Subject: servo motor for our roll feeders

We build roll feeders for packaging lines. We need an AC servo motor with one half of our coupling already on its shaft, 3,000 a year. It must give 4 kW at 1,500 r/min continuously in air at 40 °C, 63 N m for starts and stops, and reach 3,000 r/min. The web also creeps, so the shaft must turn evenly at low speed. The feeder has its own brake.

Our amplifier runs on three-phase 200 V and can give 35 A continuously and 90 A peak. It supplies 5 V and reads the shaft angle over one RS-485 pair; we need at least 50,000 steps a turn. Our plugs come down from above and fit MS3102 receptacles 22-22 (power) and 20-29 (signal).

The motor hangs by a 180 mm square face: spigot 114.3 mm, four M12 on a 200 mm circle. Nothing may be wider than that face, reach more than 250 mm behind it or, unplugged, stand more than 155 mm above the axis. Two people lift it, so 27 kg is the limit.

The shaft is 35 mm, for a 10 x 8 key, and ends 79 mm in front of the face. The coupling's joint face lies at 58.5 mm. Two fitted 8 mm bolts sit on an 80 mm circle; between them, our half's two bolts need 18 mm of clearance. The shaft takes 1,470 N sideways, 5 mm from its end, and 490 N along its axis. Bearings should last 15,000 hours at 1,500 r/min under that load.

There is paper dust and daily wash-down: IP67 with the plugs mated, except at the shaft opening.

We aim at 900 euros a motor. You build and machine motors yourselves; we understand that your blanking press ends at 45 t and that you have nobody to thread wire into slots by hand.

## Design

**What the feeder asks of the shaft**

4,000 W at 1,500 r/min (157 rad/s) is 25.5 N m, continuously. The peak is 63 N m. The side load acts 74 mm in front of the mounting face and is the hardest load on shaft and bearings. Dust and washing rule out a fan, so all heat leaves through the frame and the flange.

**Getting the torque into 250 mm**

An induction motor is cheaper per kilogram, but its rotor makes heat that an unfanned frame sheds badly. At about half the torque per rotor volume it needs a stack near 200 mm instead of 100, and the motor grows to some 326 mm behind the face. Permanent magnets on the rotor keep it at 226.

The stator bore is 98 mm, with 12 teeth and 8 poles. Each phase has four coils of 13 turns in series. With about 0.62 T averaged over a pole I estimate 53 V between lines at 1,000 r/min. At 1,500 that is 79.5 V, and 4,000 / (1.73 x 79.5) = 29 A. Peak torque needs 63 / 25.5 x 29 = 72 A, and I allow 80 for saturation. At 3,000 r/min the magnets give 159 V, which leaves some of the 200 V for the winding's own drop.

**A stator wound without threading slots**

A one-piece core needs wire threaded through narrow slots. Twelve loose teeth avoid that, but leave twelve joints in the bore. I take an inner star, whose teeth hang together by bridges 0.7 mm thick, and a yoke ring that closes it. Finished coils slide on from outside. The bridges leak some magnet flux; that is the price of a bore in one piece.

The coils are flat copper, 5 x 1 mm, wound on edge, so every turn has an edge against the bobbin. A phase is about 14 m long and has 0.067 ohm when hot: 3 x 29² x 0.067 = 170 W. Each bobbin is two lapped PPS halves. A ring-shaped wiring board joins the coils, and filled epoxy fills the housing round them and carries heat to the frame.

Star, yoke and rotor sheets could come from one strip in one stroke. That is 2,750 mm of cut edge: 2,750 x 0.5 x 350 MPa = 480 kN, or 49 t, too much for the press. Each sheet therefore gets its own die, at the cost of more scrap.

**Steel held in an aluminium frame**

Housing and end castings weigh about 4 kg in aluminium. In iron they would weigh about 11, and the motor would pass 27 kg. But aluminium grows away from the steel stator: 160 x 11.4e-6 x 80 = 0.15 mm by 100 °C. The stator is therefore shrunk in with 0.22 mm of interference, which leaves 0.07 hot. A dowel in a keyway clocks it, and the resin bonds it as well.

The housing is an extrusion in 6063. Its section is constant, so ribs and screw lands need no milling, and it needs no large casting die. The front flange is gravity-cast in A356 with 1.2 mm of stock on its machined faces. Rear bracket, encoder cover and connector box are pressure die-cast in A380, with draft and 0.6 mm of stock.

**A rotor that turns evenly**

Twelve teeth and eight poles pull 24 times a turn. The magnets lie in two rows turned 7.5° apart, half of that period, so the two pulls oppose. One lamination serves both rows, because the second is the first turned over.

A magnet of 47 g at 3,000 r/min pulls outward with about 210 N. The eight of one row stress their 50 mm of the 0.3 mm glass-fibre band to 8 x 210 / (6.28 x 15) = 18 MPa. The band runs 0.7 mm inside the bore.

**Side load, end load and the coupling**

The bearings are 144 mm apart. The front one takes 1,470 x 238 / 144 = 2,430 N, the rear one 960 N. I use a sealed 6208 in front and a 6206 behind. With rotor weight, and an end load that pulls the same way as the spring, the 6208 sees about 2.62 kN; with a rating near 30 kN that gives (30 / 2.62)³ = 1,500 million turns, or about 16,700 hours.

The front bearing locates the shaft between a shoulder and a circlip, and a steel retainer clamps its outer ring. The rear one floats against a 165 N wave spring, since the frame grows more than the shaft.

The shaft is C45. Where its 35 mm end meets the seal land it bends at 1,470 x 71 / 4,209 = 25 MPa, and in the circlip's groove at 1,470 x 85 / 5,177 = 24 MPa. Even four times that at the groove's sharp corners is 100 MPa, against C45's fatigue limit near 250, so alloy steel would buy nothing. The hub is pressed on and keyed. At 63 N m the key bears 3,600 / (22 x 3) = 55 MPa.

**Reading the angle**

Fifty thousand steps means 26 arc seconds each, finer than an ordinary resolver. A complete bought encoder would take too much of 900 euros, so we mount a 16-bit reflective glass disc and our own board.

The disc is centred within 0.003 mm. On a track of 16 mm radius that still gives one reading head 39 arc seconds of error, more than a step. Two chips on opposite sides are averaged, which cancels it. The disc sits on a steel boss on a 1:10 taper, with no play. The angle from disc to poles is measured once, with the rotor locked by direct current, and stored on the board.

**Water out, cables in**

O-rings seal both ends of the housing and the encoder cover. Flat gaskets seal the connector box and the receptacles, bonded washers the retainer's screws, and a lip seal the shaft. The box is only 29 mm high, so the power receptacle ends 138.8 mm above the axis.

Three 5.5 mm² leads run from it to screw terminals behind the stator. The earth lead loops once round the box, so that it is the last to go taut. Five thin signal wires fold inside the cover, which lets it draw back and free the plug.

**Order of assembly and service**

The star is fitted with its coils, the hot yoke dropped over it, and the wiring board soldered on. The stator goes into the housing at 150 °C and is potted. The box and its leads follow, while the rear end is open.

The rotor is built with its bearings, the flange and the hub. The retainer's screws lie behind the hub's disc, so they are tightened first. The hub is pressed on while a tube supports the shaft's rear shoulder, so no bearing takes the force. The rotor then enters the stator on a guide, and rear bracket, encoder and cover close the motor.

Encoder and cover come off from behind. The lip seal can be changed only after the hub is pulled, and a potted stator is replaced with its housing.

**Check against the request**

- 4 kW at 1,500 r/min, 63 N m, 3,000 r/min: sized for; to be tested, with the winding temperature in air at 40 °C.
- Current: 29 A and about 80 A, against 35 and 90; to be tested.
- Even turning: to be tested.
- Steps: met, 65,536 against 50,000.
- 5 V and RS-485: wired, but the board's processor, memory and line driver aren't in the model yet, and the buyer must give the protocol.
- Face, shaft, coupling and receptacles: met, as given: spigot 114.3 mm, holes on 200; shaft 35, ending at 79; joint face at 24.5 + 34 = 58.5, holes of 8 and 18 on 80; 22-22 and 20-29, facing up.
- Width: met, 180 mm of 180. Behind the face: met, 226 mm of 250. Above the axis: met, 138.8 mm of 155.
- Mass: met; 24.0 kg of 27 declared, to be weighed.
- Shaft loads: the shaft bears them, at 25 MPa in bending; a 490 N push meets three M5 retainer screws that clamp with some 2,000 N each; the cast flange round the front bearing is to be tested. Bearing life: about 16,700 hours by fatigue, against 15,000; not shown for the grease, whose life at running heat must be worked out, and a hotter-rated one chosen if it falls short.
- IP67: to be tested.
- 3,000 a year: each blanking die stays below 45 t (the longest cut, the star's 1,170 mm, needs 21), and no slot is threaded by hand.
- 900 euros: not costed; parts, tools and labour must be priced before release. The extruded housing, plain carbon steel shaft and own encoder serve it.

Weak spots: at the least interference, 0.14 mm, the stator's grip just lasts to rated load, and then dowel and resin must hold it. At peak torque the dowel alone takes 63 / 0.079 = 800 N, or 64 MPa in shear, against some 150 at yield. The encoder board runs at an estimated 89 to 96 °C, with chips good for 115. The disc is set 1.2 mm from chips that accept 1 to 2. Heat and taper tolerance widen that gap, while a 490 N push from the front overcomes the spring and narrows it; both ends need measuring, and first a sum of all tolerances, with a shim under the encoder holder if the gap can fall below 1.

design.py (build123d, millimetres) builds the pieces and their assembly, and ends with product, the parts list, where each made piece names the folder of its shop programs. Its other words: bodies: what moves as one, the first standing still; joins: how the copies of a body hold; joints: a tree, each at 0 in the pose drawn; cables: drawn only; order: each copy with the way it comes from, and how far; show: about six seconds of the product at work; stands: false if it is held, hung or bolted down; mounted: what a wall, door or bench holds; in_place: wound, tied or threaded where it sits; yearly: how many are made in a year; spec: the ratings, loads, sizes and flows of such a product; drives: what moves each axis; tolerances: datums, sizes and fits that matter, by piece. Part 1 of 2:

FILE: design.py
"""AC servo motor, 4 kW at 1500 r/min, 180 mm flange, with a coupling hub on its shaft.

The shaft points along +x and x = 0 is the mounting face. Pieces on the axis are built along their own z, with their y up.
"""

import math

from build123d import *


# Shop sizes
LEAD_IN = 0.5
SEAL_LEAD, SEAL_RISE = 1.5, 0.55  # 20 degree lead-in for O-rings and the lip seal
PILOT_PLAY, REGISTER_PLAY, BEARING_PLAY, PUNCH_PLAY = 0.04, 0.08, 0.02, 0.2  # on the diameter or width
PRESS, BEARING_PRESS = 0.05, 0.01  # on the diameter
SHRINK = 0.22  # stator in the housing: 0.07 is left with both at 100 C; cold, the thinnest wall bears 105 MPa
PIN_PLAY = 0.1  # of a clocking pin in its keyway or slot
STOCK, FLANGE_STOCK = 0.6, 1.2  # on the machined faces of the pressure die castings, and of the gravity-cast flange
DRAFT, CORE_DRAFT = 1.5, 3
CAST_FILLET, STOCK_FILLET = 1.5, 0.8
PITCH = {3: 0.5, 4: 0.7, 5: 0.8, 6: 1, 8: 1.25, 12: 1.75}
CLEARANCE = {3: 3.4, 4: 4.5, 5: 5.5, 8: 9}
CENTRE = {4: (4.3, 6.7, 3.2), 12: (13, 18.1, 9.5)}  # DIN 332 D: bore before the thread, mouth of the 60 degree seat, depth of the bore
CORD, GROOVE_W, GROOVE_DEPTH, GROOVE_AT = 2, 2.7, 1.5, 3  # O-rings, and their grooves from the joint face

# Limits of the fits: under and over the diameter as drawn
SPIGOT_LIMITS = [-0.025, 0]
SEAT_LIMITS = [-BEARING_PLAY, 0.03 - BEARING_PLAY]  # H7 on the bearing's size
JOURNAL_LIMITS = [0.002 - BEARING_PRESS, 0.011 - BEARING_PRESS]  # within k5, under both bearings and the hub
HUB_LIMITS, CORE_LIMITS = [-0.016, 0], [-0.055, 0.025]  # bores that are tight on every shaft
YOKE_LIMITS, STATOR_SEAT_LIMITS = [-0.06, 0.06], [-0.02, 0.02]

# Front flange: the standard 180 mm servo face, with spigot 114.3 and four M12 on PCD 200
FLANGE, FLANGE_T, FLANGE_R, PAD_T, PAD_BLEND = 180, 18, 25, 2, 2
AXIS_Z = FLANGE / 2
MOUNT_PCD, MOUNT_D, SPOT_D, SPOT_DEPTH = 200, 13.5, 25, 1
SPIGOT_D, SPIGOT_H = 114.3, 3.2
RELIEF_IN, RELIEF_OUT, RELIEF_DEPTH = 62, 82, 0.5  # radii of the relief in the mounting face
FACE_RIBS, FACE_RIB_T, FACE_POCKET_IN, FACE_POCKET_OUT, FACE_POCKET_Z = 12, 3, 31, 50, -4  # inside the spigot
FACE_GROOVE_R, FACE_GROOVE_W, FACE_GROOVE_DEPTH = 53.8, 1.5, 1  # round the ribs
FLANGE_RIBS, FLANGE_RIB_T, FLANGE_RIB_Z = 6, 3, -19  # behind the flange
FLANGE_POCKET_IN, FLANGE_POCKET_OUT, FLANGE_POCKET_Z = 44.5, 74.5, -9
REGISTER_L = 6.5
SEAL_D, SEAL_W, SEAL_X, SEAL_STOP_D, SEAL_STOP_T = 52, 7, -4.5, 44, 2.5  # lip seal 38 x 52 x 7
CLIP_ROOM_D, RING_RELIEF = 58, 1

# Housing: a ribbed cross on a round barrel
HOUSING_X, HOUSING_L = -FLANGE_T - PAD_T, 154
SIDE_Y, SIDE_HALF, TOP_Z, TOP_HALF, BARREL_R = 89, 53, 88, 55, 86
RIB_T, RIB_ROOT_R, BAND_DEPTH, BAND_FLUTES = 2.2, 85, 1.2, 3  # beside a frame screw the ribs have fluted bands between them
RIBS = (0, 6.5, 13.5, 21, 28.5, 36.5, 44.5, SIDE_HALF - RIB_T / 2)  # each way from the axis
FLUTE_R, FLUTE_PITCH, STEP_FLUTES, BARREL_FLUTES, TOP_FLUTES = 0.5, 1.6, 13, 10, 12
CHANNEL_Y, CHANNEL_W = 32, 3
STATOR_D, FRONT_BORE = 160, 158
FRAME_SCREW_AT, FRAME_SCREW_L, FRAME_THREAD = (-79.5, 44.5), 30, 22  # one of four, set like a pinwheel
FRAME_HEAD_D, FRAME_HEAD_DEPTH = 14, 9  # sunk in the mounting face
DOWEL_AT, DOWEL_D, DOWEL_L, DOWEL_OUT, DOWEL_HOLE = (-44.5, 79.5), 4, 10, 3, 4.5
LEAD_HOLE_X, LEAD_HOLE_D = -154.5, 25
GUIDE_X, GUIDE_KEYWAY_R = -136, 77.5  # a dowel, flush under the box, runs in the stator's keyway and clocks it as it goes in

# Rear bracket
BRACKET_X, BRACKET_T, BRACKET_WALL = HOUSING_X - HOUSING_L, 7, 4
BOSS_H, BOSS_L, BOSS_W, BOSS_RAMP = 12, 19, 15.5, 6
BOSS_CORE_AT, BOSS_CORE_D, BOSS_CORE_DEPTH = (-79.5, 35), 6, 5.5  # thins the ramp from inside
LOCK_WASHER_D, LOCK_WASHER_T = 12.7, 2
BRACKET_RIBS, BRACKET_RIB_T, BRACKET_RIB_Z, BRACKET_POCKET_OUT = 8, 2.5, 6, 75.5  # the top one is left out, for the phase terminals
REAR_HUB_R, SHAFT_HOLE_D = 36, 21
COVER_BORE, COVER_PILOT_L, COVER_SEAT_R, HOLDER_PILOT_D = 77, 6, 57, 62

# Encoder cover
COVER_X, COVER_L, COVER_R, COVER_WALL, COVER_DRAFT = BRACKET_X - BRACKET_T, 45, 41.5, 3, 0.75
FIN_T, FIN_TIP, FIN_PITCH, FINS, FIN_END_R = 2.6, 48, 8.7, 5, 4
SPOKE_TIP, SPOKE_ANGLES = 45.5, (32, 41, 50)
TOWER_W, TOWER_TOP, TOWER_BLEND, SIGNAL_X = 39.5, 65, 5, -205
TOWER_HOLE, TOWER_PILLAR_R, TOWER_POCKET = 31, 3.5, 4.5
LUG_R, LUG_W, LUG_H, COVER_SCREW_L, COVER_THREAD = 51, 10, 8, 16, 9.5

# Connector box
POWER_X = -150
BOX_BACK, BOX_FRONT, BOX_W, BOX_SKIRT, BOX_H, BOX_TOP, BOX_R = 23.5, 33, 54, 13, 29, 41.5, 2
BOX_WALL, BOX_LIP, BOX_HOLE, PILLAR_D, BOX_SCREW_L, BOX_THREAD = 3, 1.2, 33, 6.5, 40, 7.5
BOX_GASKET_T, BOX_GASKET_SET, GASKET_T, GASKET_SET = 1.5, 1.2, 1, 0.8  # free, and squeezed by a fifth
EARTH_AT, EARTH_ANGLE, EARTH_THREAD, EARTH_TAG_T, EARTH_TAG_L = (24.5, -8.5), 120, 6.1, 1, 11  # from the power receptacle's axis
PLATE_X, PLATE_L, PLATE_W, PLATE_T = -48, 34, 44, 0.3  # rating plate

# Receptacles to MIL-DTL-5015: MS3102 size 22 (1 3/8-18) for power and size 20 (1 1/4-18) for the encoder
POWER = dict(flange=41.3, flange_t=3, holes=31.75, thread=34.9, high=18, bore=30.5, barrel=31.75)
SIGNAL = dict(flange=38.1, flange_t=2.2, holes=29.4, thread=31.75, high=19, bore=27.5, barrel=28.6)
THREAD_PITCH, THREAD_TURNS = 25.4 / 18, 10
BARREL_L, BARREL_WALL, CUP_L, INSERT_TOP = 9, 1, 5, 5
POWER_PIN_AT, POWER_PIN_D, SIGNAL_PIN_D, TOWER_THREAD = 6.5, 3.6, 1.6, 6

# Stator: 12 teeth, as an inner star and an outer yoke ring
TEETH, STACK_X, STACK_L, SHEET = 12, -40, 100, 0.5
SHEETS, STACK_MID = round(STACK_L / SHEET), STACK_X - STACK_L / 2
STATOR_BORE, BRIDGE_R, BRIDGE_ANGLE, SHOE_R, TOOTH_W = 98, 49.7, 3.4, 51.5, 14
YOKE_R, YOKE_FLAT, NOTCH_R, PUNCH_R = 71.5, 30.8, 73, 0.4
FIRST_TOOTH = 60  # degrees; the second tooth lies under the lead hole
BOBBIN_WALL, BOBBIN_CHEEK, BOBBIN_W, BOBBIN_DRAFT = 1.1, 0.9, 27.2, 0.55
CAP_W, LAP, LAP_PLAY = 30.2, 1, 0.05  # from copper to iron it is 2.9 round the cap's cheek and 2.4 through the lap, all in resin
BOBBIN_PLAY, STACK_PLAY, YOKE_PLAY = 0.15, 0.5, 0.3  # to tooth and coil, to each end of the stack, and to the yoke
BOBBIN_H = YOKE_R - SHOE_R - YOKE_PLAY
TURNS, WIRE_W, WIRE_T = 13, 5, 1  # flat wire with grade 2 enamel, wound on edge
WIRE_BULGE, ENAMEL, WIRE_SCATTER = 0.14, 0.15, 0.03  # what a turn adds to the wire at the inner edge of its bends: 17.8 in all, between cheeks 17.9 apart
WIRE_PITCH = WIRE_T + WIRE_BULGE + ENAMEL + WIRE_SCATTER
COIL_FLOOR = (BOBBIN_H - (TURNS - 0.5) * WIRE_PITCH - WIRE_T) / 2
COIL_R = TOOTH_W / 2 + 2 * BOBBIN_PLAY + BOBBIN_WALL + WIRE_W / 2
COIL_W = 2 * COIL_R + WIRE_W
END_GAP = 2.5  # the cheeks hold the wiring board so far off the end turns
BOBBIN_L = STACK_L + COIL_W + 2 * END_GAP
SEPARATOR_T, SEPARATOR_L = 0.25, 116  # aramid paper between the phases of a slot
WIRING_OUT, WIRING_IN, WIRING_T, LEAD_SLOT, LEAD_PROUD = 152, 100, 2, (6, 1.3), 1
WIRING_X = STACK_MID - BOBBIN_L / 2
COIL_END = BOBBIN_L / 2 + WIRING_T + LEAD_PROUD
RESIN_FRONT, RESIN_STEP, RESIN_REAR = -23, -28, -160  # ends of the potting, and its step before the flange's register
RESIN_FRONT_IN, RESIN_FRONT_OUT, RESIN_REAR_IN, RESIN_RECESS = 51.2, 72.5, 49.2, 77  # radii, and the floor under the lead hole
TERMINAL_R, TERMINAL_D, TERMINAL_H, TERMINAL_THREAD = 61, 10, 5, 6  # M4 screw terminals, one behind the first coil of each phase
TERMINAL_SHANK, TERMINAL_PIN, TERMINAL_PIN_AT, SOLDER_PLAY = 5.2, 1.2, 4.2, 0.2
TAG_BARREL_D, TAG_BARREL_L, PHASE_TAG_T, PHASE_TAG_L = 5.4, 6, 1, 13  # ring terminals for 5.5 mm2
TERMINAL_SCREW_L, TERMINAL_WASHER_D, TERMINAL_WASHER_T = 6, 7.6, 0.8

# Rotor: 8 poles in two rows, turned against each other to cancel cogging
POLES, SKEW, CORE_FLAT, NIB_H, CORE_BORE = 8, 7.5, 43, 1, 48
CORE_HOLE_D, CORE_HOLE_R, TAB_W, TAB_H = 5, 33.5, 6, 2.5  # holes for the stacking pins, and the driving tab
MAGNET_R, MAGNET_W, MAGNET_PLAY, BAND_T = 48, 30, 0.2, 0.3
RING_D, RING_T = 92, 4

# Bearings: bore, outside, width, inner ring's rim, outer ring's rim
FRONT_BEARING, FRONT_BEARING_X = (40, 80, 18, 52.6, 69.8), -11  # 6208, locates the rotor
REAR_BEARING, REAR_BEARING_X = (30, 62, 16, 40.4, 54), -156  # 6206, floats
FRONT_SEAT_D, REAR_SEAT_D = FRONT_BEARING[1] + BEARING_PLAY, REAR_BEARING[1] + BEARING_PLAY  # H7
FRONT_BEARING_MID, REAR_BEARING_MID = FRONT_BEARING_X - FRONT_BEARING[2] / 2, REAR_BEARING_X - REAR_BEARING[2] / 2
RETAINER_X = FRONT_BEARING_X - FRONT_BEARING[2]
RETAINER_D, RETAINER_BORE, RETAINER_T, RETAINER_SCREW_R, RETAINER_SCREW_L = 100, 72, 5, 45, 30
RETAINER_HEAD_D, RETAINER_HEAD_X, RETAINER_NIP = 9.5, RETAINER_X - RETAINER_T + RETAINER_SCREW_L, 0.2
SEAL_WASHER = (9, 5.7, 1)  # outside, bore, thickness: bonded seals under the retainer's screws
RETAINER_SEAT_X = RETAINER_HEAD_X - SEAL_WASHER[2]
CLIP_T, CLIP_GROOVE_D, CLIP_GROOVE_W = 1.75, 37.5, 1.85  # DIN 471 for a 40 mm shaft
SPRING_OUT, SPRING_IN, SPRING_T, SPRING_WAVES, SPRING_ROOM, SPRING_NIP = 61.5, 52.5, 0.6, 4, 3, 0.2

# Shaft and coupling hub
SHAFT_D, SHAFT_END, SHAFT_SHOULDER = 35, 79, 3
END_THREAD, SEAL_LAND_D, JOURNAL_X, COLLAR_D = 28, 38, -5.5, 52
CORE_SEAT_END, REAR_SHOULDER_D, NECK_D = -147, 37, 20
STUB_X, STUB_D, STUB_L, STUB_TAPER, STUB_THREAD = -183, 12, 19, 1 / 10, 11  # the taper centres the encoder's boss without play
KEY_W, KEY_H, KEY_L, KEYWAY_DEPTH, HUB_KEYWAY_DEPTH, KEY_ANGLE = 10, 8, 32, 5, 3.3, 290  # DIN 6885
HUB_X, HUB_BOSS_D, HUB_BOSS_L, HUB_DISC_D, HUB_DISC_T = 24.5, 60, 25, 103, 9
HUB_PCD, HUB_BOLT_D, HUB_CLEAR_D = 80, 8, 18
SET_SCREW_Z, SET_SCREW_L = 17, 8  # on the key
KEY_X = HUB_X + (HUB_BOSS_L + HUB_DISC_T) / 2

# Encoder
HOLDER_X = COVER_X - COVER_PILOT_L
HOLDER_D, HOLDER_T, HOLDER_PILOT_L, HOLDER_SCREW_R, HOLDER_THREAD = 75, 3, 2.5, 34, 6
SHROUD_IN, SHROUD_OUT, SHROUD_H, POST_R, POST_D, POST_H, POST_THREAD = 22.5, 26, 18, 28, 8, 23, 7.5
BOARD_X, BOARD_D, BOARD_T, BOARD_HOLE, BOARD_SCREW_HOLE = HOLDER_X - POST_H, 65, 1.6, 10, 3.2
PIN_D, PIN_L, PIN_POST_D, PIN_OUT, BOARD_PIN_HOLE = 2, 6, 6, 2, 2.05  # two dowels locate the board, and a third clocks the boss
DISC_D, DISC_BORE, DISC_T, DISC_X, TRACK_R = 40, 14, 1, -206.8, 16  # near the chips' least gap, since preload, taper and heat all widen it
DISC_TRIM = 0.1  # room on the nose, in which the disc is shifted until its track runs true within 0.003, and then bonded
BOSS_BODY_D, BOSS_FLANGE_D, BOSS_FLANGE_T, BOSS_NOSE_L, BOSS_SCREW_L = 22, 26, 3, 2, 16
BOSS_X, BOSS_SLOT_L, BOSS_SLOT_R, STUB_PIN_X, STUB_PIN_FOOT = -184, 4, 9.5, -186.5, 2.5
SOCKET, SOCKET_Y, PLUG = (9.5, 4.1, 4.25), 25, (7.5, 5.7, 3)

ON_FACE = (Align.CENTER, Align.CENTER, Align.MIN)
UNDER_FACE = (Align.CENTER, Align.CENTER, Align.MAX)
OUTWARD = (Align.MIN, Align.CENTER)
FLIP = Rot(180, 0, 0)


def spun(x, y, angle):
    a = math.radians(angle)
    return x * math.cos(a) - y * math.sin(a), x * math.sin(a) + y * math.cos(a)


def lean(depth, angle):
    return depth * math.tan(math.radians(angle))


FRAME_SCREWS = [spun(*FRAME_SCREW_AT, 90 * k) for k in range(4)]
BOSS_CORES = [spun(*BOSS_CORE_AT, 90 * k) for k in range(4)]
MOUNT_HOLES = [spun(MOUNT_PCD / 2, 0, 45 + 90 * k) for k in range(4)]
RETAINER_SCREWS = [spun(RETAINER_SCREW_R, 0, 30 + 120 * k) for k in range(3)]
COVER_SCREWS = [spun(LUG_R, 0, 45 + 90 * k) for k in range(4)]
HOLDER_SCREWS = [spun(HOLDER_SCREW_R, 0, 90 + 120 * k) for k in range(3)]
POSTS = [spun(POST_R, 0, 30 + 120 * k) for k in range(3)]
PIN_POSTS = [(POST_R, 0), (-POST_R, 0)]
BOX_SCREWS = [(u * POWER["holes"] / 2, v * POWER["holes"] / 2) for u, v in ((1, 1), (-1, 1), (-1, -1), (1, -1))]
TOWER_SCREWS = [(u * SIGNAL["holes"] / 2, v * SIGNAL["holes"] / 2) for u, v in ((1, 1), (-1, 1), (-1, -1), (1, -1))]
POWER_PINS = [(u * POWER_PIN_AT, v * POWER_PIN_AT) for u, v in ((1, -1), (-1, -1), (-1, 1), (1, 1))]  # insert 22-22, clockwise from the key at +x: A is U, B is V, C is W, D is earth
SIGNAL_PINS = [(0, 0)] + [spun(5, 0, 72 * k) for k in range(5)] + [spun(9.5, 0, 360 * k / 11) for k in range(11)]
TOOTH_ANGLES = [FIRST_TOOTH + 360 * k / TEETH for k in range(TEETH)]
TERMINAL_ANGLES, TAG_TURNS = TOOTH_ANGLES[2::-1], (-90, 0, 90)  # U, V, W; each tag is turned toward the lead hole
TERMINAL_HOLES = [(0, TERMINAL_SHANK + SOLDER_PLAY), *[(way * TERMINAL_PIN_AT, TERMINAL_PIN + SOLDER_PLAY) for way in (1, -1)]]  # place across the tooth, and diameter
INNER_LEAD = (SHOE_R + COIL_FLOOR + WIRE_T / 2, COIL_R)
OUTER_LEAD = (INNER_LEAD[0] + (TURNS - 0.5) * WIRE_PITCH, -COIL_R)


def profile(*points):
    """Half the section of a round piece, from (radius, z) corners."""
    with BuildSketch(Plane.XZ) as section:
        with BuildLine():
            Polyline(*points, close=True)
        make_face()
    return section.sketch


def rings(part, *places):
    """The round edges about the axis at these (radius, z), give or take the draft."""
    return part.edges().filter_by(GeomType.CIRCLE).filter_by(lambda edge: any(abs(edge.radius - r) < 0.7 and abs(edge.arc_center.Z - z) < 0.01 for r, z in places))


def drilled_depth(d, thread):
    return thread + 1.5 * PITCH[d] + 0.05


def tapped(d, thread):
    """A blind tapped hole under z = 0, with its chamfer."""
    r, core, floor = d / 2, round(d - PITCH[d] + 0.01, 1) / 2, drilled_depth(d, thread)
    with BuildPart() as hole:
        revolve(profile((0, 0), (r + 0.3, 0), (r, -0.3), (r, -thread), (core, -thread), (core, -floor), (0, -floor)), Axis.Z)
    return hole.part


def centre_hole(d, thread):
    """A tapped centre hole under z = 0: the 60 degree seat and a clearance bore lie before the thread."""
    bore, mouth, depth = CENTRE[d]
    with BuildPart() as hole:
        add(tapped(d, thread))
        revolve(profile((0, 0), (mouth / 2, 0), (bore / 2, -lean((mouth - bore) / 2, 60)), (bore / 2, -depth), (0, -depth)), Axis.Z)
    return hole.part


def register(d, face, way, length):
    """Corners of a pilot of diameter d with its O-ring groove, from the joint face to its chamfered end."""
    r, root = (d - REGISTER_PLAY) / 2, d / 2 - GROOVE_DEPTH
    near, far = GROOVE_AT - GROOVE_W / 2, GROOVE_AT + GROOVE_W / 2
    return [(x, face + way * z) for x, z in ((r, 0), (r, near), (root, near), (root, far), (r, far), (r, length - LEAD_IN), (r - LEAD_IN, length))]


def pockets(inner, outer, ribs, rib_t, bosses, boss_r, depth, left_out=None):
    """A ring of cored pockets between radial ribs and screw bosses, from z = 0 up to their floors. left_out: the angle of a rib that is missing."""
    slope = lean(depth, CORE_DRAFT)
    with BuildPart() as rib:
        with BuildSketch(Plane.YZ):
            Polygon((-rib_t / 2, 0), (rib_t / 2, 0), (rib_t / 2 + slope, depth), (-rib_t / 2 - slope, depth), align=None)
        extrude(amount=2 * outer)
    with BuildPart() as cores:
        revolve(profile((inner, 0), (outer, 0), (outer - slope, depth), (inner + slope, depth)), Axis.Z)
        with Locations(*[Rot(0, 0, angle) for angle in range(90, 450, 360 // ribs) if angle != left_out]):
            add(rib.part, mode=Mode.SUBTRACT)
        with Locations(*bosses):
            Cone(boss_r, boss_r + slope, depth, align=ON_FACE, mode=Mode.SUBTRACT)
        fillet(cores.edges().filter_by(lambda edge: edge.bounding_box().size.Z > depth / 2), CAST_FILLET)
        fillet(cores.edges().group_by(Axis.Z)[-1], 1)
    return cores.part


def housing_section():
    ribs = sorted({way * z for z in RIBS for way in (1, -1)})
    gaps = [((low + high) / 2, high - low - RIB_T, high < -RIBS[4]) for low, high in zip(ribs, ribs[1:])]  # middle, width, and whether it lies beside a screw
    with BuildSketch() as grooves:
        for middle, width, band in gaps:
            if not band:
                with Locations((SIDE_Y, middle)):
                    Rectangle(SIDE_Y, width)
        Circle(RIB_ROOT_R, mode=Mode.SUBTRACT)
        fillet(grooves.vertices(), 1)
        for middle, width, band in gaps:
            if band:
                with Locations((SIDE_Y, middle)):
                    RectangleRounded(2 * BAND_DEPTH, width, 0.4)
                with Locations((SIDE_Y - BAND_DEPTH, middle)), GridLocations(0, FLUTE_PITCH, 1, BAND_FLUTES):
                    Circle(FLUTE_R)
    with BuildSketch() as flutes:
        with Locations(*[(TOP_HALF, TOP_Z - (k + 1) * FLUTE_PITCH) for k in range(STEP_FLUTES)]):
            Circle(FLUTE_R)
        with Locations(*[(TOP_HALF - (k + 1) * FLUTE_PITCH, TOP_Z) for k in range(TOP_FLUTES)]):
            Circle(FLUTE_R)
        step, first = math.degrees(FLUTE_PITCH / BARREL_R), math.degrees(math.asin(SIDE_HALF / BARREL_R))
        with PolarLocations(BARREL_R, BARREL_FLUTES, first + step, BARREL_FLUTES * step):
            Circle(FLUTE_R)
        with Locations((CHANNEL_Y, TOP_Z)):
            Circle(CHANNEL_W / 2)
        mirror(about=Plane.YZ)
        mirror(about=Plane.XZ)
    with BuildSketch() as section:
        Rectangle(2 * SIDE_Y, 2 * SIDE_HALF)
        Rectangle(2 * TOP_HALF, 2 * TOP_Z)
        Circle(BARREL_R)
        with PolarLocations(0, 2):
            add(grooves.sketch, mode=Mode.SUBTRACT)
        fillet([v for v in section.vertices() if abs(v.X) > SIDE_Y - 0.01], 0.7)
        add(flutes.sketch, mode=Mode.SUBTRACT)
    return section.sketch


HOUSING_TOP = Plane((0, TOP_Z, POWER_X - HOUSING_X), x_dir=(0, 0, 1), z_dir=(0, 1, 0))
STATOR_STOP = STACK_X - HOUSING_X


def make_housing():
    """Extruded frame; z = 0 is its front end. The stator is shrunk in from behind, against a shoulder."""
    front, rear = FRONT_BORE / 2, STATOR_D / 2
    with BuildPart() as housing:
        extrude(housing_section(), amount=-HOUSING_L)
        revolve(profile((0, 0), (front + SEAL_RISE, 0), (front, -SEAL_LEAD), (front, STATOR_STOP), (rear, STATOR_STOP),
                        (rear, SEAL_LEAD - HOUSING_L), (rear + SEAL_RISE, -HOUSING_L), (0, -HOUSING_L)), Axis.Z, mode=Mode.SUBTRACT)
        for end in (Location(), Pos(0, 0, -HOUSING_L) * FLIP):
            with Locations(*[Pos(x, y) * end for x, y in FRAME_SCREWS]):
                add(tapped(8, FRAME_THREAD), mode=Mode.SUBTRACT)
            with Locations(Pos(*DOWEL_AT) * end):
                CounterSinkHole(DOWEL_D / 2, DOWEL_D / 2 + 0.3, DOWEL_L - DOWEL_OUT + 1, 90)
        with Locations(HOUSING_TOP.location):
            with Locations((LEAD_HOLE_X - POWER_X, 0)):
                CounterSinkHole(LEAD_HOLE_D / 2, LEAD_HOLE_D / 2 + 0.3, 12, 90)
            with Locations(*BOX_SCREWS):
                add(tapped(3, BOX_THREAD), mode=Mode.SUBTRACT)
            with Locations(EARTH_AT):
                add(tapped(4, EARTH_THREAD), mode=Mode.SUBTRACT)
            with Locations((GUIDE_X - POWER_X, 0)):
                CounterSinkHole(DOWEL_D / 2, DOWEL_D / 2 + 0.3, DOWEL_L, 90)
    return housing.part


FLANGE_HUB_Z = RETAINER_X + RETAINER_NIP
FLANGE_REGISTER_Z = HOUSING_X - REGISTER_L
SEAL_STOP_Z = SEAL_X - SEAL_STOP_T


def corner_recesses():
    """Sunk into the flange's back round the mounting holes, and blended into the pad."""
    with BuildPart() as recesses:
        with BuildSketch(Plane.XY.offset(-FLANGE_T)) as corners:
            with PolarLocations(FLANGE / 2, 4, 45, rotate=False):
                Rectangle(FLANGE / 2, FLANGE / 2)
            for across, up in ((FLANGE, SIDE_HALF), (TOP_HALF, FLANGE)):
                Rectangle(2 * across, 2 * up, mode=Mode.SUBTRACT)
            Circle(BARREL_R, mode=Mode.SUBTRACT)
            fillet(corners.vertices(), 2 * PAD_BLEND)
        extrude(amount=-FLANGE_T)
        fillet(recesses.edges().group_by(Axis.Z)[-1], PAD_BLEND)
    return recesses.part


def flange_casting():
    """The front flange as cast; z = 0 is the mounting face. The seal's bore is left solid, so that a riser can feed the hub from the middle."""
    stock = FLANGE_STOCK
    seat, hub, ring = FRONT_SEAT_D / 2 - stock, RETAINER_D / 2, FRONT_BORE / 2 + stock
    top, hub_end, ring_end = SPIGOT_H + stock, FLANGE_HUB_Z - stock, FLANGE_REGISTER_Z - stock
    with BuildPart() as casting:
        with BuildSketch(Plane.XY.offset(stock)):
            RectangleRounded(FLANGE, FLANGE, FLANGE_R)
        extrude(amount=HOUSING_X - 2 * stock, taper=1)
        add(corner_recesses(), mode=Mode.SUBTRACT)
        Cone(SPIGOT_D / 2 + stock + 0.2, SPIGOT_D / 2 + stock, top, align=ON_FACE)
        revolve(profile((RELIEF_IN, stock), (RELIEF_IN + 1, -RELIEF_DEPTH), (RELIEF_OUT - 1, -RELIEF_DEPTH), (RELIEF_OUT, stock)), Axis.Z, mode=Mode.SUBTRACT)
        revolve(profile((0, -FLANGE_T), (ring + 0.4, -FLANGE_T), (ring, ring_end), (0, ring_end)), Axis.Z)
        revolve(profile((hub + 0.5, FLANGE_RIB_Z), (FLANGE_POCKET_OUT - 1.5, FLANGE_RIB_Z), (FLANGE_POCKET_OUT + 0.5, ring_end), (hub + 0.1, ring_end)), Axis.Z, mode=Mode.SUBTRACT)
        revolve(profile((0, ring_end), (hub + 0.1, ring_end), (hub, hub_end), (0, hub_end)), Axis.Z)
        revolve(profile((0, SEAL_STOP_Z - stock), (CLIP_ROOM_D / 2 - stock - 0.2, SEAL_STOP_Z - stock), (CLIP_ROOM_D / 2 - stock, FRONT_BEARING_X - stock),
                        (seat - 0.6, FRONT_BEARING_X - stock), (seat + 0.2, hub_end), (0, hub_end)), Axis.Z, mode=Mode.SUBTRACT)
        fillet(rings(casting, (ring, HOUSING_X - stock), (SPIGOT_D / 2 + stock, stock), (RELIEF_IN + 1, -RELIEF_DEPTH), (RELIEF_OUT - 1, -RELIEF_DEPTH),
                     (seat, FRONT_BEARING_X - stock), (CLIP_ROOM_D / 2 - stock, SEAL_STOP_Z - stock)), CAST_FILLET)
        with Locations((0, 0, hub_end)):
            add(pockets(FLANGE_POCKET_IN, FLANGE_POCKET_OUT, FLANGE_RIBS, FLANGE_RIB_T, RETAINER_SCREWS, 4.5, FLANGE_POCKET_Z - hub_end), mode=Mode.SUBTRACT)
        with Locations(Pos(0, 0, top) * Rot(0, 180, 0)):
            add(pockets(FACE_POCKET_IN, FACE_POCKET_OUT, FACE_RIBS, FACE_RIB_T, RETAINER_SCREWS, 7.5, top - FACE_POCKET_Z), mode=Mode.SUBTRACT)
    return casting.part


def make_front_flange():
    spigot, seal, seat = SPIGOT_D / 2, SEAL_D / 2, FRONT_SEAT_D / 2
    with BuildPart() as flange:
        add(flange_casting())
        # mounting face, spigot and seal bore, then the bearing seat
        revolve(profile((0, 10), (FLANGE, 10), (FLANGE, 0), (spigot, 0),
                        (spigot, SPIGOT_H - LEAD_IN), (spigot - LEAD_IN, SPIGOT_H), (seal + SEAL_RISE, SPIGOT_H), (seal, SPIGOT_H - SEAL_LEAD), (seal, SEAL_X),
                        (SEAL_STOP_D / 2, SEAL_X), (SEAL_STOP_D / 2, SEAL_STOP_Z), (CLIP_ROOM_D / 2, SEAL_STOP_Z), (CLIP_ROOM_D / 2, FRONT_BEARING_X + RING_RELIEF),
                        (RETAINER_BORE / 2, FRONT_BEARING_X + RING_RELIEF), (RETAINER_BORE / 2, FRONT_BEARING_X), (seat, FRONT_BEARING_X), (seat, FLANGE_HUB_Z + LEAD_IN),
                        (seat + LEAD_IN, FLANGE_HUB_Z), (RELIEF_IN, FLANGE_HUB_Z), (RELIEF_IN, -40), (0, -40)), Axis.Z, mode=Mode.SUBTRACT)
        # pad and register for the housing
        revolve(profile((FLANGE, HOUSING_X), *register(FRONT_BORE, HOUSING_X, -1, REGISTER_L), (RELIEF_IN, FLANGE_REGISTER_Z), (RELIEF_IN, -40), (FLANGE, -40)), Axis.Z, mode=Mode.SUBTRACT)
        with Locations((0, 0, SPIGOT_H - FACE_GROOVE_DEPTH)):
            add(make_ring(2 * FACE_GROOVE_R + FACE_GROOVE_W, 2 * FACE_GROOVE_R - FACE_GROOVE_W, FACE_GROOVE_DEPTH), mode=Mode.SUBTRACT)
        with Locations(*[Pos(x, y, -FLANGE_T) * FLIP for x, y in MOUNT_HOLES]):
            CounterBoreHole(MOUNT_D / 2, SPOT_D / 2, SPOT_DEPTH, 2 * FLANGE_T)
        with Locations(*FRAME_SCREWS):
            CounterBoreHole(CLEARANCE[8] / 2, FRAME_HEAD_D / 2, FRAME_HEAD_DEPTH, 2 * FLANGE_T)
        with Locations(*[(x, y, SPIGOT_H) for x, y in RETAINER_SCREWS]):
            CounterBoreHole(CLEARANCE[5] / 2, RETAINER_HEAD_D / 2, SPIGOT_H - RETAINER_SEAT_X, 2 * FLANGE_T)
        with Locations(Pos(*DOWEL_AT, HOUSING_X) * FLIP):
            CounterSinkHole(DOWEL_HOLE / 2, DOWEL_HOLE / 2 + 0.3, DOWEL_OUT + 0.5, 90)
    return flange.part


REAR_HUB_Z = REAR_BEARING_X - BRACKET_X
SPRING_SEAT_Z = REAR_HUB_Z - REAR_BEARING[2] - SPRING_ROOM
BRACKET_FLOOR = BRACKET_WALL - BRACKET_T
COVER_PILOT_Z = -BRACKET_T - COVER_PILOT_L


def bracket_casting():
    """The rear bracket as cast; z = 0 lies on the housing, and the bearing hub stands on +z."""
    seat, ring, pilot = REAR_SEAT_D / 2 - STOCK, STATOR_D / 2 + STOCK, COVER_BORE / 2 + STOCK
    hub_end, ring_end, pilot_end, back = REAR_HUB_Z + STOCK, REGISTER_L + STOCK, COVER_PILOT_Z - STOCK, -BRACKET_T - STOCK
    parting = Plane.XY.offset(STOCK)
    with BuildPart() as casting:
        for arm in ((SIDE_Y, SIDE_HALF), (TOP_HALF, TOP_Z)):
            with BuildSketch(parting):
                RectangleRounded(2 * arm[0], 2 * arm[1], 1)
            extrude(amount=-BRACKET_T - STOCK, taper=DRAFT)
        with BuildSketch(parting):
            Circle(BARREL_R)
        extrude(amount=-BRACKET_T - STOCK, taper=DRAFT)
        # screw bosses, flush with a corner of each arm
        for turn, (out, along) in zip(range(0, 360, 90), 2 * ((SIDE_Y, SIDE_HALF), (TOP_Z, TOP_HALF))):
            for z, ramp in ((-BRACKET_T, BOSS_RAMP), (-BOSS_H, 0)):
                inset = lean(STOCK - z, DRAFT)
                with BuildSketch(Plane.XY.offset(z).rotated((0, 0, turn))):
                    with Locations((inset - out, along - inset)):
                        RectangleRounded(BOSS_L - 2 * inset, along - SIDE_HALF + BOSS_W + ramp, 1 - inset, align=(Align.MIN, Align.MAX))
            loft()
        revolve(profile((0, 0), (ring + 0.3, 0), (ring, ring_end), (BRACKET_POCKET_OUT + 0.4, ring_end), (BRACKET_POCKET_OUT, BRACKET_RIB_Z), (REAR_HUB_R - 0.5, BRACKET_RIB_Z),
                        (REAR_HUB_R - 1, hub_end), (0, hub_end)), Axis.Z)
        revolve(profile((HOLDER_PILOT_D / 2 - 1, back), (HOLDER_PILOT_D / 2 - STOCK, pilot_end), (pilot, pilot_end), (pilot + 0.3, back), (COVER_SEAT_R - 1, back),
                        (COVER_SEAT_R, -BRACKET_T), (0, -BRACKET_T), (0, back)), Axis.Z)
        revolve(profile((0, hub_end), (seat + 0.2, hub_end), (seat - 0.6, SPRING_SEAT_Z + STOCK), (SPRING_IN / 2 - 2 - STOCK, SPRING_SEAT_Z + STOCK),
                        (SPRING_IN / 2 - 3, BRACKET_FLOOR + STOCK), (0, BRACKET_FLOOR + STOCK)), Axis.Z, mode=Mode.SUBTRACT)
        fillet(rings(casting, (ring, STOCK), (pilot, back), (HOLDER_PILOT_D / 2 - 1, back), (seat, SPRING_SEAT_Z + STOCK), (SPRING_IN / 2 - 3, BRACKET_FLOOR + STOCK)), STOCK_FILLET)
        with Locations(Pos(0, 0, BRACKET_RIB_Z) * FLIP):
            add(pockets(REAR_HUB_R, BRACKET_POCKET_OUT - 0.5, BRACKET_RIBS, BRACKET_RIB_T, COVER_SCREWS, 4.5, BRACKET_RIB_Z - BRACKET_FLOOR, left_out=270), mode=Mode.SUBTRACT)
        with Locations(*[(x, y, -BOSS_H) for x, y in FRAME_SCREWS]):  # cored, and drilled to size
            Cone(CLEARANCE[8] / 2 - 0.3, CLEARANCE[8] / 2 - 0.3 - lean(BOSS_H, CORE_DRAFT), BOSS_H + STOCK, align=ON_FACE, mode=Mode.SUBTRACT)
        with Locations(*[(x, y, STOCK) for x, y in BOSS_CORES]):
            Cone(BOSS_CORE_D / 2 - lean(BOSS_CORE_DEPTH, 2 * CORE_DRAFT), BOSS_CORE_D / 2, BOSS_CORE_DEPTH + STOCK, align=UNDER_FACE, mode=Mode.SUBTRACT)
    return casting.part


def make_rear_bracket():
    seat, pilot, room = REAR_SEAT_D / 2, HOLDER_PILOT_D / 2, SPRING_IN / 2 - 2
    with BuildPart() as bracket:
        add(bracket_casting())
        # register, bearing seat and shaft hole, then the seats of the encoder and its cover
        revolve(profile((0, 30), (FLANGE, 30), (FLANGE, 0), *register(STATOR_D, 0, 1, REGISTER_L), (LUG_R, REGISTER_L), (LUG_R, REAR_HUB_Z), (seat + LEAD_IN, REAR_HUB_Z),
                        (seat, REAR_HUB_Z - LEAD_IN), (seat, SPRING_SEAT_Z), (room, SPRING_SEAT_Z), (room, BRACKET_FLOOR), (SHAFT_HOLE_D / 2, BRACKET_FLOOR),
                        (SHAFT_HOLE_D / 2, -BRACKET_T), (pilot, -BRACKET_T), (pilot, COVER_PILOT_Z + LEAD_IN), (pilot + LEAD_IN, COVER_PILOT_Z),
                        *register(COVER_BORE, -BRACKET_T, -1, COVER_PILOT_L)[::-1], (COVER_SEAT_R + 1, -BRACKET_T), (COVER_SEAT_R + 1, -20), (0, -20)), Axis.Z, mode=Mode.SUBTRACT)
        with Locations(*FRAME_SCREWS):
            Hole(CLEARANCE[8] / 2)
        with Locations(DOWEL_AT):
            CounterSinkHole(DOWEL_HOLE / 2, DOWEL_HOLE / 2 + 0.3, DOWEL_OUT + 0.5, 90)
        with Locations(*[Pos(x, y, -BRACKET_T) * FLIP for x, y in COVER_SCREWS]):
            add(tapped(4, COVER_THREAD), mode=Mode.SUBTRACT)
        with Locations(*[Pos(x, y, COVER_PILOT_Z) * FLIP for x, y in HOLDER_SCREWS]):
            add(tapped(3, HOLDER_THREAD), mode=Mode.SUBTRACT)
    return bracket.part


TOWER_FACE = Plane((0, TOWER_TOP, SIGNAL_X - COVER_X), x_dir=(0, 0, 1), z_dir=(0, 1, 0))
COVER_BORE_L = COVER_PILOT_L + 1


def cover_room():
    with BuildPart() as room:
        with BuildSketch(Plane.XY.offset(STOCK)):
            Circle(COVER_BORE / 2 - 0.3)
        extrude(amount=COVER_WALL - COVER_L - STOCK, taper=DRAFT)
        fillet(room.edges().sort_by(Axis.Z)[0], CAST_FILLET)
    return room.part


def tower_room():
    with BuildPart() as room:
        with BuildSketch(TOWER_FACE.offset(2)) as mouth:
            Rectangle(TOWER_HOLE, TOWER_HOLE)
            with Locations(*TOWER_SCREWS):
                Circle(TOWER_PILLAR_R, mode=Mode.SUBTRACT)
            fillet(mouth.vertices(), 2.5)
        extrude(amount=30 - TOWER_TOP - 2, taper=DRAFT)
    return room.part


def tower_pocket():
    """Thins the tower's wall toward the bracket."""
    with BuildPart() as pocket:
        with BuildSketch(Plane.XY.offset(STOCK)):
            with Locations((0, COVER_R + 1.5)):
                RectangleRounded(TOWER_W - 2 * COVER_WALL, TOWER_TOP - COVER_R - 4, 2.5, align=(Align.CENTER, Align.MIN))
        extrude(amount=-TOWER_POCKET - STOCK, taper=2 * CORE_DRAFT)
        fillet(pocket.edges().group_by(Axis.Z)[0], 1)
    return pocket.part


def cover_casting():
    """The encoder cover as cast; z = 0 is its rim."""
    parting = Plane.XY.offset(STOCK)
    with BuildPart() as casting:
        with BuildSketch(parting) as outline:
            Circle(COVER_R)
            RectangleRounded(TOWER_W, TOWER_TOP + 1, 1.5, align=(Align.CENTER, Align.MIN))
            fillet([v for v in outline.vertices() if v.Y > 0 and abs(math.hypot(v.X, v.Y) - COVER_R) < 0.01], TOWER_BLEND)
            with PolarLocations(0, 3, 180, 270):  # five fins on each side and underneath
                with Locations(*[(FIN_TIP, (k - FINS // 2) * FIN_PITCH) for k in range(FINS)]):
                    RectangleRounded(FIN_TIP / 3, FIN_T, 1, align=(Align.MAX, Align.CENTER))
            with Locations(*[Rot(0, 0, side + way * angle) for side in (0, 180) for way in (1, -1) for angle in SPOKE_ANGLES]):  # three short ones on each diagonal
                with Locations((SPOKE_TIP, 0)):
                    RectangleRounded(FIN_TIP / 4, FIN_T, 1, align=(Align.MAX, Align.CENTER))
            fillet([v for v in outline.vertices() if abs(math.hypot(v.X, v.Y) - COVER_R) < 0.01 and v.Y < lean(abs(v.X), SPOKE_ANGLES[-1] + 4)], 0.5)
        extrude(amount=-COVER_L - STOCK)
        draft(casting.faces() - casting.faces().filter_by(Plane.XY), parting, -COVER_DRAFT)
        with BuildPart(mode=Mode.INTERSECT) as rounding:  # rounds the ends of the long fins
            with Locations((0, -FIN_TIP, -COVER_L)):
                Box(2 * FIN_TIP, 3 * FIN_TIP, 2 * COVER_L, align=(Align.CENTER, Align.MIN, Align.MIN))
            fillet(rounding.edges().group_by(Axis.Z)[0], FIN_END_R)
        with BuildSketch(parting):
            with PolarLocations(LUG_R, 4, 45):
                Circle(LUG_W / 2)
                Rectangle(LUG_W + 2, LUG_W, align=(Align.MAX, Align.CENTER))
        extrude(amount=-LUG_H - STOCK, taper=DRAFT)
        for room in (cover_room(), tower_room(), tower_pocket()):
            add(room, mode=Mode.SUBTRACT)
    return casting.part


def make_encoder_cover():
    bore = COVER_BORE / 2
    with BuildPart() as cover:
        add(cover_casting())
        revolve(profile((0, 5), (FLANGE, 5), (FLANGE, 0), (bore + SEAL_RISE, 0), (bore, -SEAL_LEAD), (bore, -COVER_BORE_L), (0, -COVER_BORE_L)), Axis.Z, mode=Mode.SUBTRACT)
        split(bisect_by=TOWER_FACE, keep=Keep.BOTTOM)
        with Locations(*COVER_SCREWS):
            Hole(CLEARANCE[4] / 2)
        with Locations(TOWER_FACE.location):
            with Locations(*TOWER_SCREWS):
                add(tapped(3, TOWER_THREAD), mode=Mode.SUBTRACT)
    return cover.part


def box_body(wall, floor, roof):
    """The outside of the connector box or, less a wall, its room: an upright skirt, then four slopes."""
    with BuildPart() as body:
        for z, inset in ((floor, 0), (BOX_SKIRT - wall / 3, lean(BOX_SKIRT, CORE_DRAFT if wall else DRAFT))):
            with BuildSketch(Plane.XY.offset(z)):
                with Locations(((BOX_FRONT - BOX_BACK) / 2, 0)):
                    RectangleRounded(BOX_BACK + BOX_FRONT - 2 * (wall + inset), BOX_W - 2 * (wall + inset), BOX_R)
        with BuildSketch(Plane.XY.offset(roof)):
            RectangleRounded(BOX_TOP - wall, BOX_TOP - wall, BOX_R)
        loft(ruled=True)
    return body.part


def box_rebate(inset):
    with BuildSketch() as outline:
        with Locations(((BOX_FRONT - BOX_BACK) / 2, 0)):
            RectangleRounded(BOX_BACK + BOX_FRONT - 2 * inset, BOX_W - 2 * inset, BOX_R)
    return outline.sketch


def box_room():
    with BuildPart() as room:
        add(box_body(BOX_WALL, -STOCK, BOX_H - BOX_WALL - 1))
        with BuildSketch(Plane.XY.offset(-STOCK)):  # screw pillars: the rear ones join the back wall, the front ones the sides
            with Locations(*[Pos(x, y) * Rot(0, 0, 180 if x < 0 else math.copysign(90, y)) for x, y in BOX_SCREWS]):
                SlotCenterPoint((BOX_TOP / 4, 0), (0, 0), PILLAR_D)
        extrude(amount=BOX_H, taper=-DRAFT, mode=Mode.SUBTRACT)
        with BuildSketch(Plane.XY.offset(BOX_H + STOCK)):
            Circle(BOX_HOLE / 2)
        extrude(amount=-2 * BOX_WALL, taper=-CORE_DRAFT)
        with BuildSketch(Plane.XY.offset(-STOCK)):  # holds the gasket; the bare lip round it stops on the housing and earths the box
            add(box_rebate(BOX_LIP))
        extrude(amount=STOCK + BOX_GASKET_SET, taper=2 * CORE_DRAFT)
    return room.part


def box_casting():
    """The connector box as cast; z = 0 is its foot, under the receptacle's axis."""
    with BuildPart() as casting:
        add(box_body(0, -STOCK, BOX_H + STOCK))
        add(box_room(), mode=Mode.SUBTRACT)
    return casting.part


def make_connector_box():
    with BuildPart() as box:
        add(box_casting())
        split(bisect_by=Plane.XY, keep=Keep.TOP)
        split(bisect_by=Plane.XY.offset(BOX_H), keep=Keep.BOTTOM)
        with Locations(*BOX_SCREWS):
            Hole(CLEARANCE[3] / 2)
    return box.part


def make_box_gasket():
    with BuildPart() as gasket:
        with BuildSketch():
            add(box_rebate(BOX_LIP + 0.3))
            with BuildSketch(mode=Mode.SUBTRACT) as windows:  # round the lead hole and the earth tag
                with Locations((LEAD_HOLE_X - POWER_X, 0)):
                    Circle(LEAD_HOLE_D / 2 + 2)
                with BuildLine(mode=Mode.PRIVATE) as tag:
                    PolarLine(EARTH_AT, EARTH_TAG_L, EARTH_ANGLE)
                SlotArc(tag.line.edge(), 9)
            with Locations(*BOX_SCREWS):
                Circle(CLEARANCE[3] / 2, mode=Mode.SUBTRACT)
        extrude(amount=BOX_GASKET_T)
    return gasket.part


def round_about(corners, count):
    return [spun(x, y, 360 * k / count) for k in range(count) for x, y in corners]


def star_outline():
    half, tip, bridge = TOOTH_W / 2, NOTCH_R + PRESS / 2, spun(BRIDGE_R, 0, 180 / TEETH - BRIDGE_ANGLE / 2)
    side = [(tip, half), (SHOE_R, half), (SHOE_R, half + 1.5), bridge]
    with BuildSketch() as outline:
        Polygon(*round_about([(x, -y) for x, y in side[::-1]] + side, TEETH), align=None)
        fillet(outline.vertices(), PUNCH_R)
    return outline.sketch


def make_star_lamination():
    """Twelve teeth that hang together by thin bridges at the bore, so that the coils go on from outside."""
    with BuildPart() as sheet:
        with BuildSketch():
            add(star_outline())
            Circle(STATOR_BORE / 2, mode=Mode.SUBTRACT)
        extrude(amount=SHEET)
    return sheet.part


def yoke_window():
    half = (TOOTH_W + PUNCH_PLAY) / 2
    side = [(NOTCH_R, half), (YOKE_R, half), (YOKE_R, YOKE_FLAT / 2)]
    with BuildSketch() as window:
        Polygon(*round_about([(x, -y) for x, y in side[::-1]] + side, TEETH), align=None)
        fillet(window.vertices(), PUNCH_R)
    return window.sketch


def make_yoke_lamination():
    """The ring that closes the stator, with a notch for the end of each tooth, and behind the top tooth a keyway that clocks it in the housing."""
    with BuildPart() as sheet:
        with BuildSketch() as outline:
            Circle((STATOR_D + SHRINK) / 2)
            with PolarLocations(GUIDE_KEYWAY_R, 1, 90 - FIRST_TOOTH):
                Rectangle(DOWEL_L, DOWEL_D + PIN_PLAY, align=OUTWARD, mode=Mode.SUBTRACT)
            fillet(outline.vertices(), PUNCH_R)
            add(yoke_window(), mode=Mode.SUBTRACT)
        extrude(amount=SHEET)
    return sheet.part


def make_rotor_lamination():
    """Eight magnet seats between nibs. The tab lies half the skew off a pole, so the second row is the first turned over."""
    half = MAGNET_W / 2 + MAGNET_PLAY
    side = [(CORE_FLAT, half), (CORE_FLAT + NIB_H, half)]
    with BuildPart() as sheet:
        with BuildSketch() as outline:
            Polygon(*round_about([(x, -y) for x, y in side[::-1]] + side, POLES), align=None, rotation=SKEW / 2)
            fillet(outline.vertices(), PUNCH_R)
            with BuildSketch(mode=Mode.SUBTRACT) as bore:
                Circle(CORE_BORE / 2)
                with Locations((CORE_BORE / 2 - TAB_H, 0)):
                    Rectangle(2 * TAB_H, TAB_W - PUNCH_PLAY, align=OUTWARD, mode=Mode.SUBTRACT)
                fillet(bore.vertices(), PUNCH_R)
            with PolarLocations(CORE_HOLE_R, POLES, SKEW / 2):
                Circle(CORE_HOLE_D / 2, mode=Mode.SUBTRACT)
        extrude(amount=SHEET)
    return sheet.part


BARREL_W = 2 * (COIL_R - BOBBIN_PLAY) - WIRE_W
LAP_Z, HALF_H = (BOBBIN_H - LAP) / 2, (BOBBIN_H + LAP) / 2
LAP_W = TOOTH_W + 2 * BOBBIN_PLAY + BOBBIN_WALL - lean(LAP_Z, BOBBIN_DRAFT)  # the middle of the barrel's wall at the lap

def cheek(width):
    with BuildSketch() as outline:
        RectangleRounded(BOBBIN_L, width, width / 2 - 3)
    return outline.sketch


def bobbin_half(width):
    """A cheek of that width and half the barrel, up to the end of the lap; x runs along the stack."""
    play, end = (gap + lean(HALF_H, BOBBIN_DRAFT) for gap in (BOBBIN_PLAY, STACK_PLAY))
    with BuildPart() as half:
        extrude(cheek(width), amount=BOBBIN_CHEEK)
        with BuildSketch(Plane.XY.offset(BOBBIN_CHEEK)):
            SlotCenterToCenter(STACK_L, BARREL_W)
        extrude(amount=HALF_H - BOBBIN_CHEEK, taper=BOBBIN_DRAFT)
        with BuildSketch() as hollows:
            SlotCenterToCenter(STACK_L, TOOTH_W + 2 * BOBBIN_PLAY)
            Rectangle(STACK_L + 2 * (end + BOBBIN_CHEEK), BOBBIN_W, mode=Mode.SUBTRACT)
            fillet(hollows.vertices(), 1)
            Rectangle(STACK_L + 2 * end, TOOTH_W + 2 * play)
        extrude(amount=HALF_H, taper=BOBBIN_DRAFT, mode=Mode.SUBTRACT)
        chamfer(half.faces().sort_by(Axis.Z)[0].inner_wires().sort_by(SortBy.LENGTH)[-1].edges(), 0.3)
    return half.part


def make_tooth_insulator():
    """The inner half of a tooth's bobbin; its barrel ends in a lip that goes into the cap."""
    with BuildPart() as insulator:
        add(bobbin_half(BOBBIN_W))
        with BuildSketch(Plane.XY.offset(LAP_Z)):
            Rectangle(BOBBIN_L, BOBBIN_W)
            SlotCenterToCenter(STACK_L, LAP_W - LAP_PLAY, mode=Mode.SUBTRACT)
        extrude(amount=LAP, mode=Mode.SUBTRACT)
    return insulator.part


def make_insulator_cap():
    """The outer half: its cheek overhangs the coil toward the yoke, and its barrel laps over the inner half's."""
    with BuildPart() as cap:
        add(bobbin_half(CAP_W))
        with BuildSketch(Plane.XY.offset(LAP_Z)):
            SlotCenterToCenter(STACK_L, LAP_W + LAP_PLAY)
        extrude(amount=LAP, mode=Mode.SUBTRACT)
    return cap.part


def make_coil():
    """Thirteen turns of flat wire on edge; both ends run out to -x, into the wiring board. The gap between turns is the enamel and the bends' bulge"""
    half, rise = STACK_L / 2, WIRE_PITCH / 2
    with BuildPart() as coil:
        for k in range(2 * TURNS):
            way, z = (-1) ** k, COIL_FLOOR + k * rise
            back = COIL_END if k in (0, 2 * TURNS - 1) else half
            with BuildSketch(Plane.XY.offset(z)):
                with Locations((half, -way * COIL_R)):
                    Rectangle(half + back, WIRE_W, align=(Align.MAX, Align.CENTER))
            extrude(amount=WIRE_T)
            if k < 2 * TURNS - 1:
                with BuildLine(mode=Mode.PRIVATE) as bend:
                    Helix(WIRE_PITCH, rise, COIL_R)
                with BuildPart(mode=Mode.PRIVATE) as end_turn:
                    with BuildSketch(Plane.XZ):
                        with Locations((COIL_R, WIRE_T / 2)):
                            Rectangle(WIRE_W, WIRE_T)
                    sweep(path=bend.line, is_frenet=True)
                with Locations(Pos(way * half, 0, z) * Rot(0, 0, -way * 90)):
                    add(end_turn.part)
    return coil.part


def make_wiring_board():
    """Joins four coils a phase in series and the phases in star; z = 0 is its rear face."""
    with BuildPart() as board:
        with BuildSketch():
            Circle(WIRING_OUT / 2)
            Circle(WIRING_IN / 2, mode=Mode.SUBTRACT)
            with PolarLocations(0, TEETH, FIRST_TOOTH):
                with Locations(INNER_LEAD, OUTER_LEAD):
                    SlotOverall(*LEAD_SLOT, rotation=90, mode=Mode.SUBTRACT)
            for across, d in TERMINAL_HOLES:
                with Locations(*[spun(TERMINAL_R, across, angle) for angle in TERMINAL_ANGLES]):
                    Circle(d / 2, mode=Mode.SUBTRACT)
        extrude(amount=WIRING_T)
    return board.part


# Diameter of each step of the shaft, and the x at which it ends, from the output end back
SHAFT_STEPS = [
    (SHAFT_D + BEARING_PRESS, SHAFT_SHOULDER),
    (SEAL_LAND_D, JOURNAL_X),
    (FRONT_BEARING[0] + BEARING_PRESS, RETAINER_X),
    (COLLAR_D, STACK_X + RING_T),
    (CORE_BORE + PRESS, CORE_SEAT_END),
    (REAR_SHOULDER_D, REAR_BEARING_X),
    (REAR_BEARING[0] + BEARING_PRESS, REAR_BEARING_X - REAR_BEARING[2] - LEAD_IN),
    (NECK_D, STUB_X),
    (STUB_D, STUB_X - STUB_L),
]


def stub_r(x):
    """The radius of the encoder's taper at x."""
    return (STUB_D - (STUB_X - x) * STUB_TAPER) / 2


def shaft_corners():
    """(radius, z) along the shaft, with a lead-in on every step."""
    corners, start = [], SHAFT_END
    for k, (d, end) in enumerate(SHAFT_STEPS):
        r = d / 2
        rising = k == 0 or d > SHAFT_STEPS[k - 1][0]
        falling = k == len(SHAFT_STEPS) - 1 or d > SHAFT_STEPS[k + 1][0]
        corners += [(r - LEAD_IN, start), (r, start - LEAD_IN)] if rising else [(r, start)]
        r = stub_r(end + LEAD_IN) if start == STUB_X else r
        corners += [(r, end + LEAD_IN), (r - LEAD_IN, end)] if falling else [(r, end)]
        start = end
    return corners


def make_shaft():
    """z = 0 is the motor's mounting face; both keyways and the encoder's pin lie on +x."""
    tail = STUB_X - STUB_L
    with BuildPart() as shaft:
        revolve(profile((0, SHAFT_END), *shaft_corners(), (0, tail)), Axis.Z)
        groove = (FRONT_BEARING_X, FRONT_BEARING_X + CLIP_GROOVE_W)
        revolve(profile((CLIP_GROOVE_D / 2, groove[0]), (COLLAR_D, groove[0]), (COLLAR_D, groove[1]), (CLIP_GROOVE_D / 2, groove[1])), Axis.Z, mode=Mode.SUBTRACT)
        with BuildSketch(Plane.YZ.offset(SHAFT_D / 2 - KEYWAY_DEPTH)):
            with Locations((0, KEY_X)):
                SlotOverall(KEY_L, KEY_W, rotation=90)
        extrude(amount=KEY_H, mode=Mode.SUBTRACT)
        with BuildSketch(Plane.YZ.offset(CORE_BORE / 2 - TAB_H - LEAD_IN)):  # for the laminations' tabs
            with Locations((0, (STACK_X + CORE_SEAT_END) / 2)):
                SlotCenterToCenter(STACK_X - CORE_SEAT_END, TAB_W, rotation=90)
        extrude(amount=KEY_H, mode=Mode.SUBTRACT)
        with BuildSketch(Plane.YZ.offset(STUB_PIN_FOOT - LEAD_IN)):
            with Locations((0, STUB_PIN_X)):
                Circle(PIN_D / 2)
        extrude(amount=PIN_L, mode=Mode.SUBTRACT)
        with Locations((0, 0, SHAFT_END)):
            add(centre_hole(12, END_THREAD), mode=Mode.SUBTRACT)
        with Locations(Pos(0, 0, tail) * FLIP):
            add(centre_hole(4, STUB_THREAD), mode=Mode.SUBTRACT)
    return shaft.part


def make_balance_ring():
    """Closes the rotor stack, and is drilled to balance it."""
    with BuildPart() as ring:
        with BuildSketch():
            Circle(RING_D / 2)
            Circle(CORE_BORE / 2, mode=Mode.SUBTRACT)
        extrude(amount=RING_T)
        chamfer(ring.edges().filter_by(GeomType.CIRCLE).sort_by(SortBy.RADIUS)[:2], LEAD_IN)
    return ring.part


def make_bearing_retainer():
    with BuildPart() as retainer:
        with BuildSketch():
            Circle(RETAINER_D / 2)
            Circle(RETAINER_BORE / 2, mode=Mode.SUBTRACT)
        extrude(amount=RETAINER_T)
        with Locations(*RETAINER_SCREWS):
            Hole(5 / 2)
    return retainer.part


def make_coupling_hub():
    """Half of a four-bolt disc coupling: two reamed bolt holes, and two that clear the other half's bolts."""
    bore, boss, disc, length, c = SHAFT_D / 2, HUB_BOSS_D / 2, HUB_DISC_D / 2, HUB_BOSS_L + HUB_DISC_T, LEAD_IN
    with BuildPart() as hub:
        revolve(profile((bore + c, 0), (boss - c, 0), (boss, c), (boss, HUB_BOSS_L), (disc - c, HUB_BOSS_L), (disc, HUB_BOSS_L + c), (disc, length - c),
                        (disc - c, length), (bore + c, length), (bore, length - c), (bore, c)), Axis.Z)
        with BuildSketch():
            Rectangle(bore + HUB_KEYWAY_DEPTH, KEY_W, align=OUTWARD)
        extrude(amount=length, mode=Mode.SUBTRACT)
        with PolarLocations(HUB_PCD / 2, 2):
            Hole(HUB_BOLT_D / 2)
        with PolarLocations(HUB_PCD / 2, 2, 90):
            Hole(HUB_CLEAR_D / 2)
        with BuildSketch(Plane.YZ):
            with Locations((0, SET_SCREW_Z)):
                Circle(8 / 2)
        extrude(amount=disc, mode=Mode.SUBTRACT)
    return hub.part


BOSS_SEAT_Z = DISC_X - BOSS_X
BOSS_END_Z = BOSS_SEAT_Z - BOSS_NOSE_L
BOSS_BORE_Z = STUB_X - STUB_L - 1 - BOSS_X
BOSS_BORE = [(stub_r(BOSS_X + z), z) for z in (-LEAD_IN, BOSS_BORE_Z)]


def make_encoder_boss():
    """Carries the code disc; z = 0 is its mouth. The screw draws it onto the shaft's taper, and its slot takes the shaft's pin and shuts it in.
    It is of ferritic steel, which grows no more than the shaft, so the taper grips when hot."""
    body, flange, nose, c = BOSS_BODY_D / 2, BOSS_FLANGE_D / 2, (DISC_BORE - DISC_TRIM) / 2, 0.3
    with BuildPart() as boss:
        revolve(profile((BOSS_BORE[0][0] + LEAD_IN, 0), (body - c, 0), (body, -c), (body, BOSS_SEAT_Z + BOSS_FLANGE_T), (flange, BOSS_SEAT_Z + BOSS_FLANGE_T), (flange, BOSS_SEAT_Z),
                        (nose, BOSS_SEAT_Z), (nose, BOSS_END_Z + c), (nose - c, BOSS_END_Z), (CLEARANCE[4] / 2, BOSS_END_Z), (CLEARANCE[4] / 2, BOSS_BORE_Z), *BOSS_BORE[::-1]), Axis.Z)
        with BuildSketch():
            SlotOverall(BOSS_SLOT_R, PIN_D + PIN_PLAY, align=OUTWARD)
        extrude(amount=-BOSS_SLOT_L, mode=Mode.SUBTRACT)
    return boss.part


def holder_casting():
    """The encoder holder as cast; z = 0 lies on the rear bracket."""
    pilot, top = HOLDER_PILOT_D / 2, HOLDER_PILOT_L + STOCK
    with BuildPart() as casting:
        revolve(profile((pilot - 3, top), (pilot + STOCK, top), (pilot + STOCK + 0.1, STOCK), (HOLDER_D / 2, STOCK), (HOLDER_D / 2 - 0.1, -HOLDER_T), (SHROUD_OUT, -HOLDER_T),
                        (SHROUD_OUT - lean(SHROUD_H, DRAFT), -SHROUD_H), (SHROUD_IN + lean(SHROUD_H, CORE_DRAFT), -SHROUD_H), (SHROUD_IN, 0), (pilot - 3.2, 0)), Axis.Z)
        fillet(rings(casting, (pilot + STOCK, STOCK), (pilot - 3, 0), (SHROUD_OUT, -HOLDER_T)), STOCK_FILLET)
        with BuildSketch(Plane.XY.offset(-HOLDER_T)):
            with Locations(*POSTS):
                Circle(POST_D / 2)
            with Locations(*PIN_POSTS):
                Circle(PIN_POST_D / 2)
        extrude(amount=HOLDER_T - POST_H - STOCK, taper=DRAFT)
    return casting.part
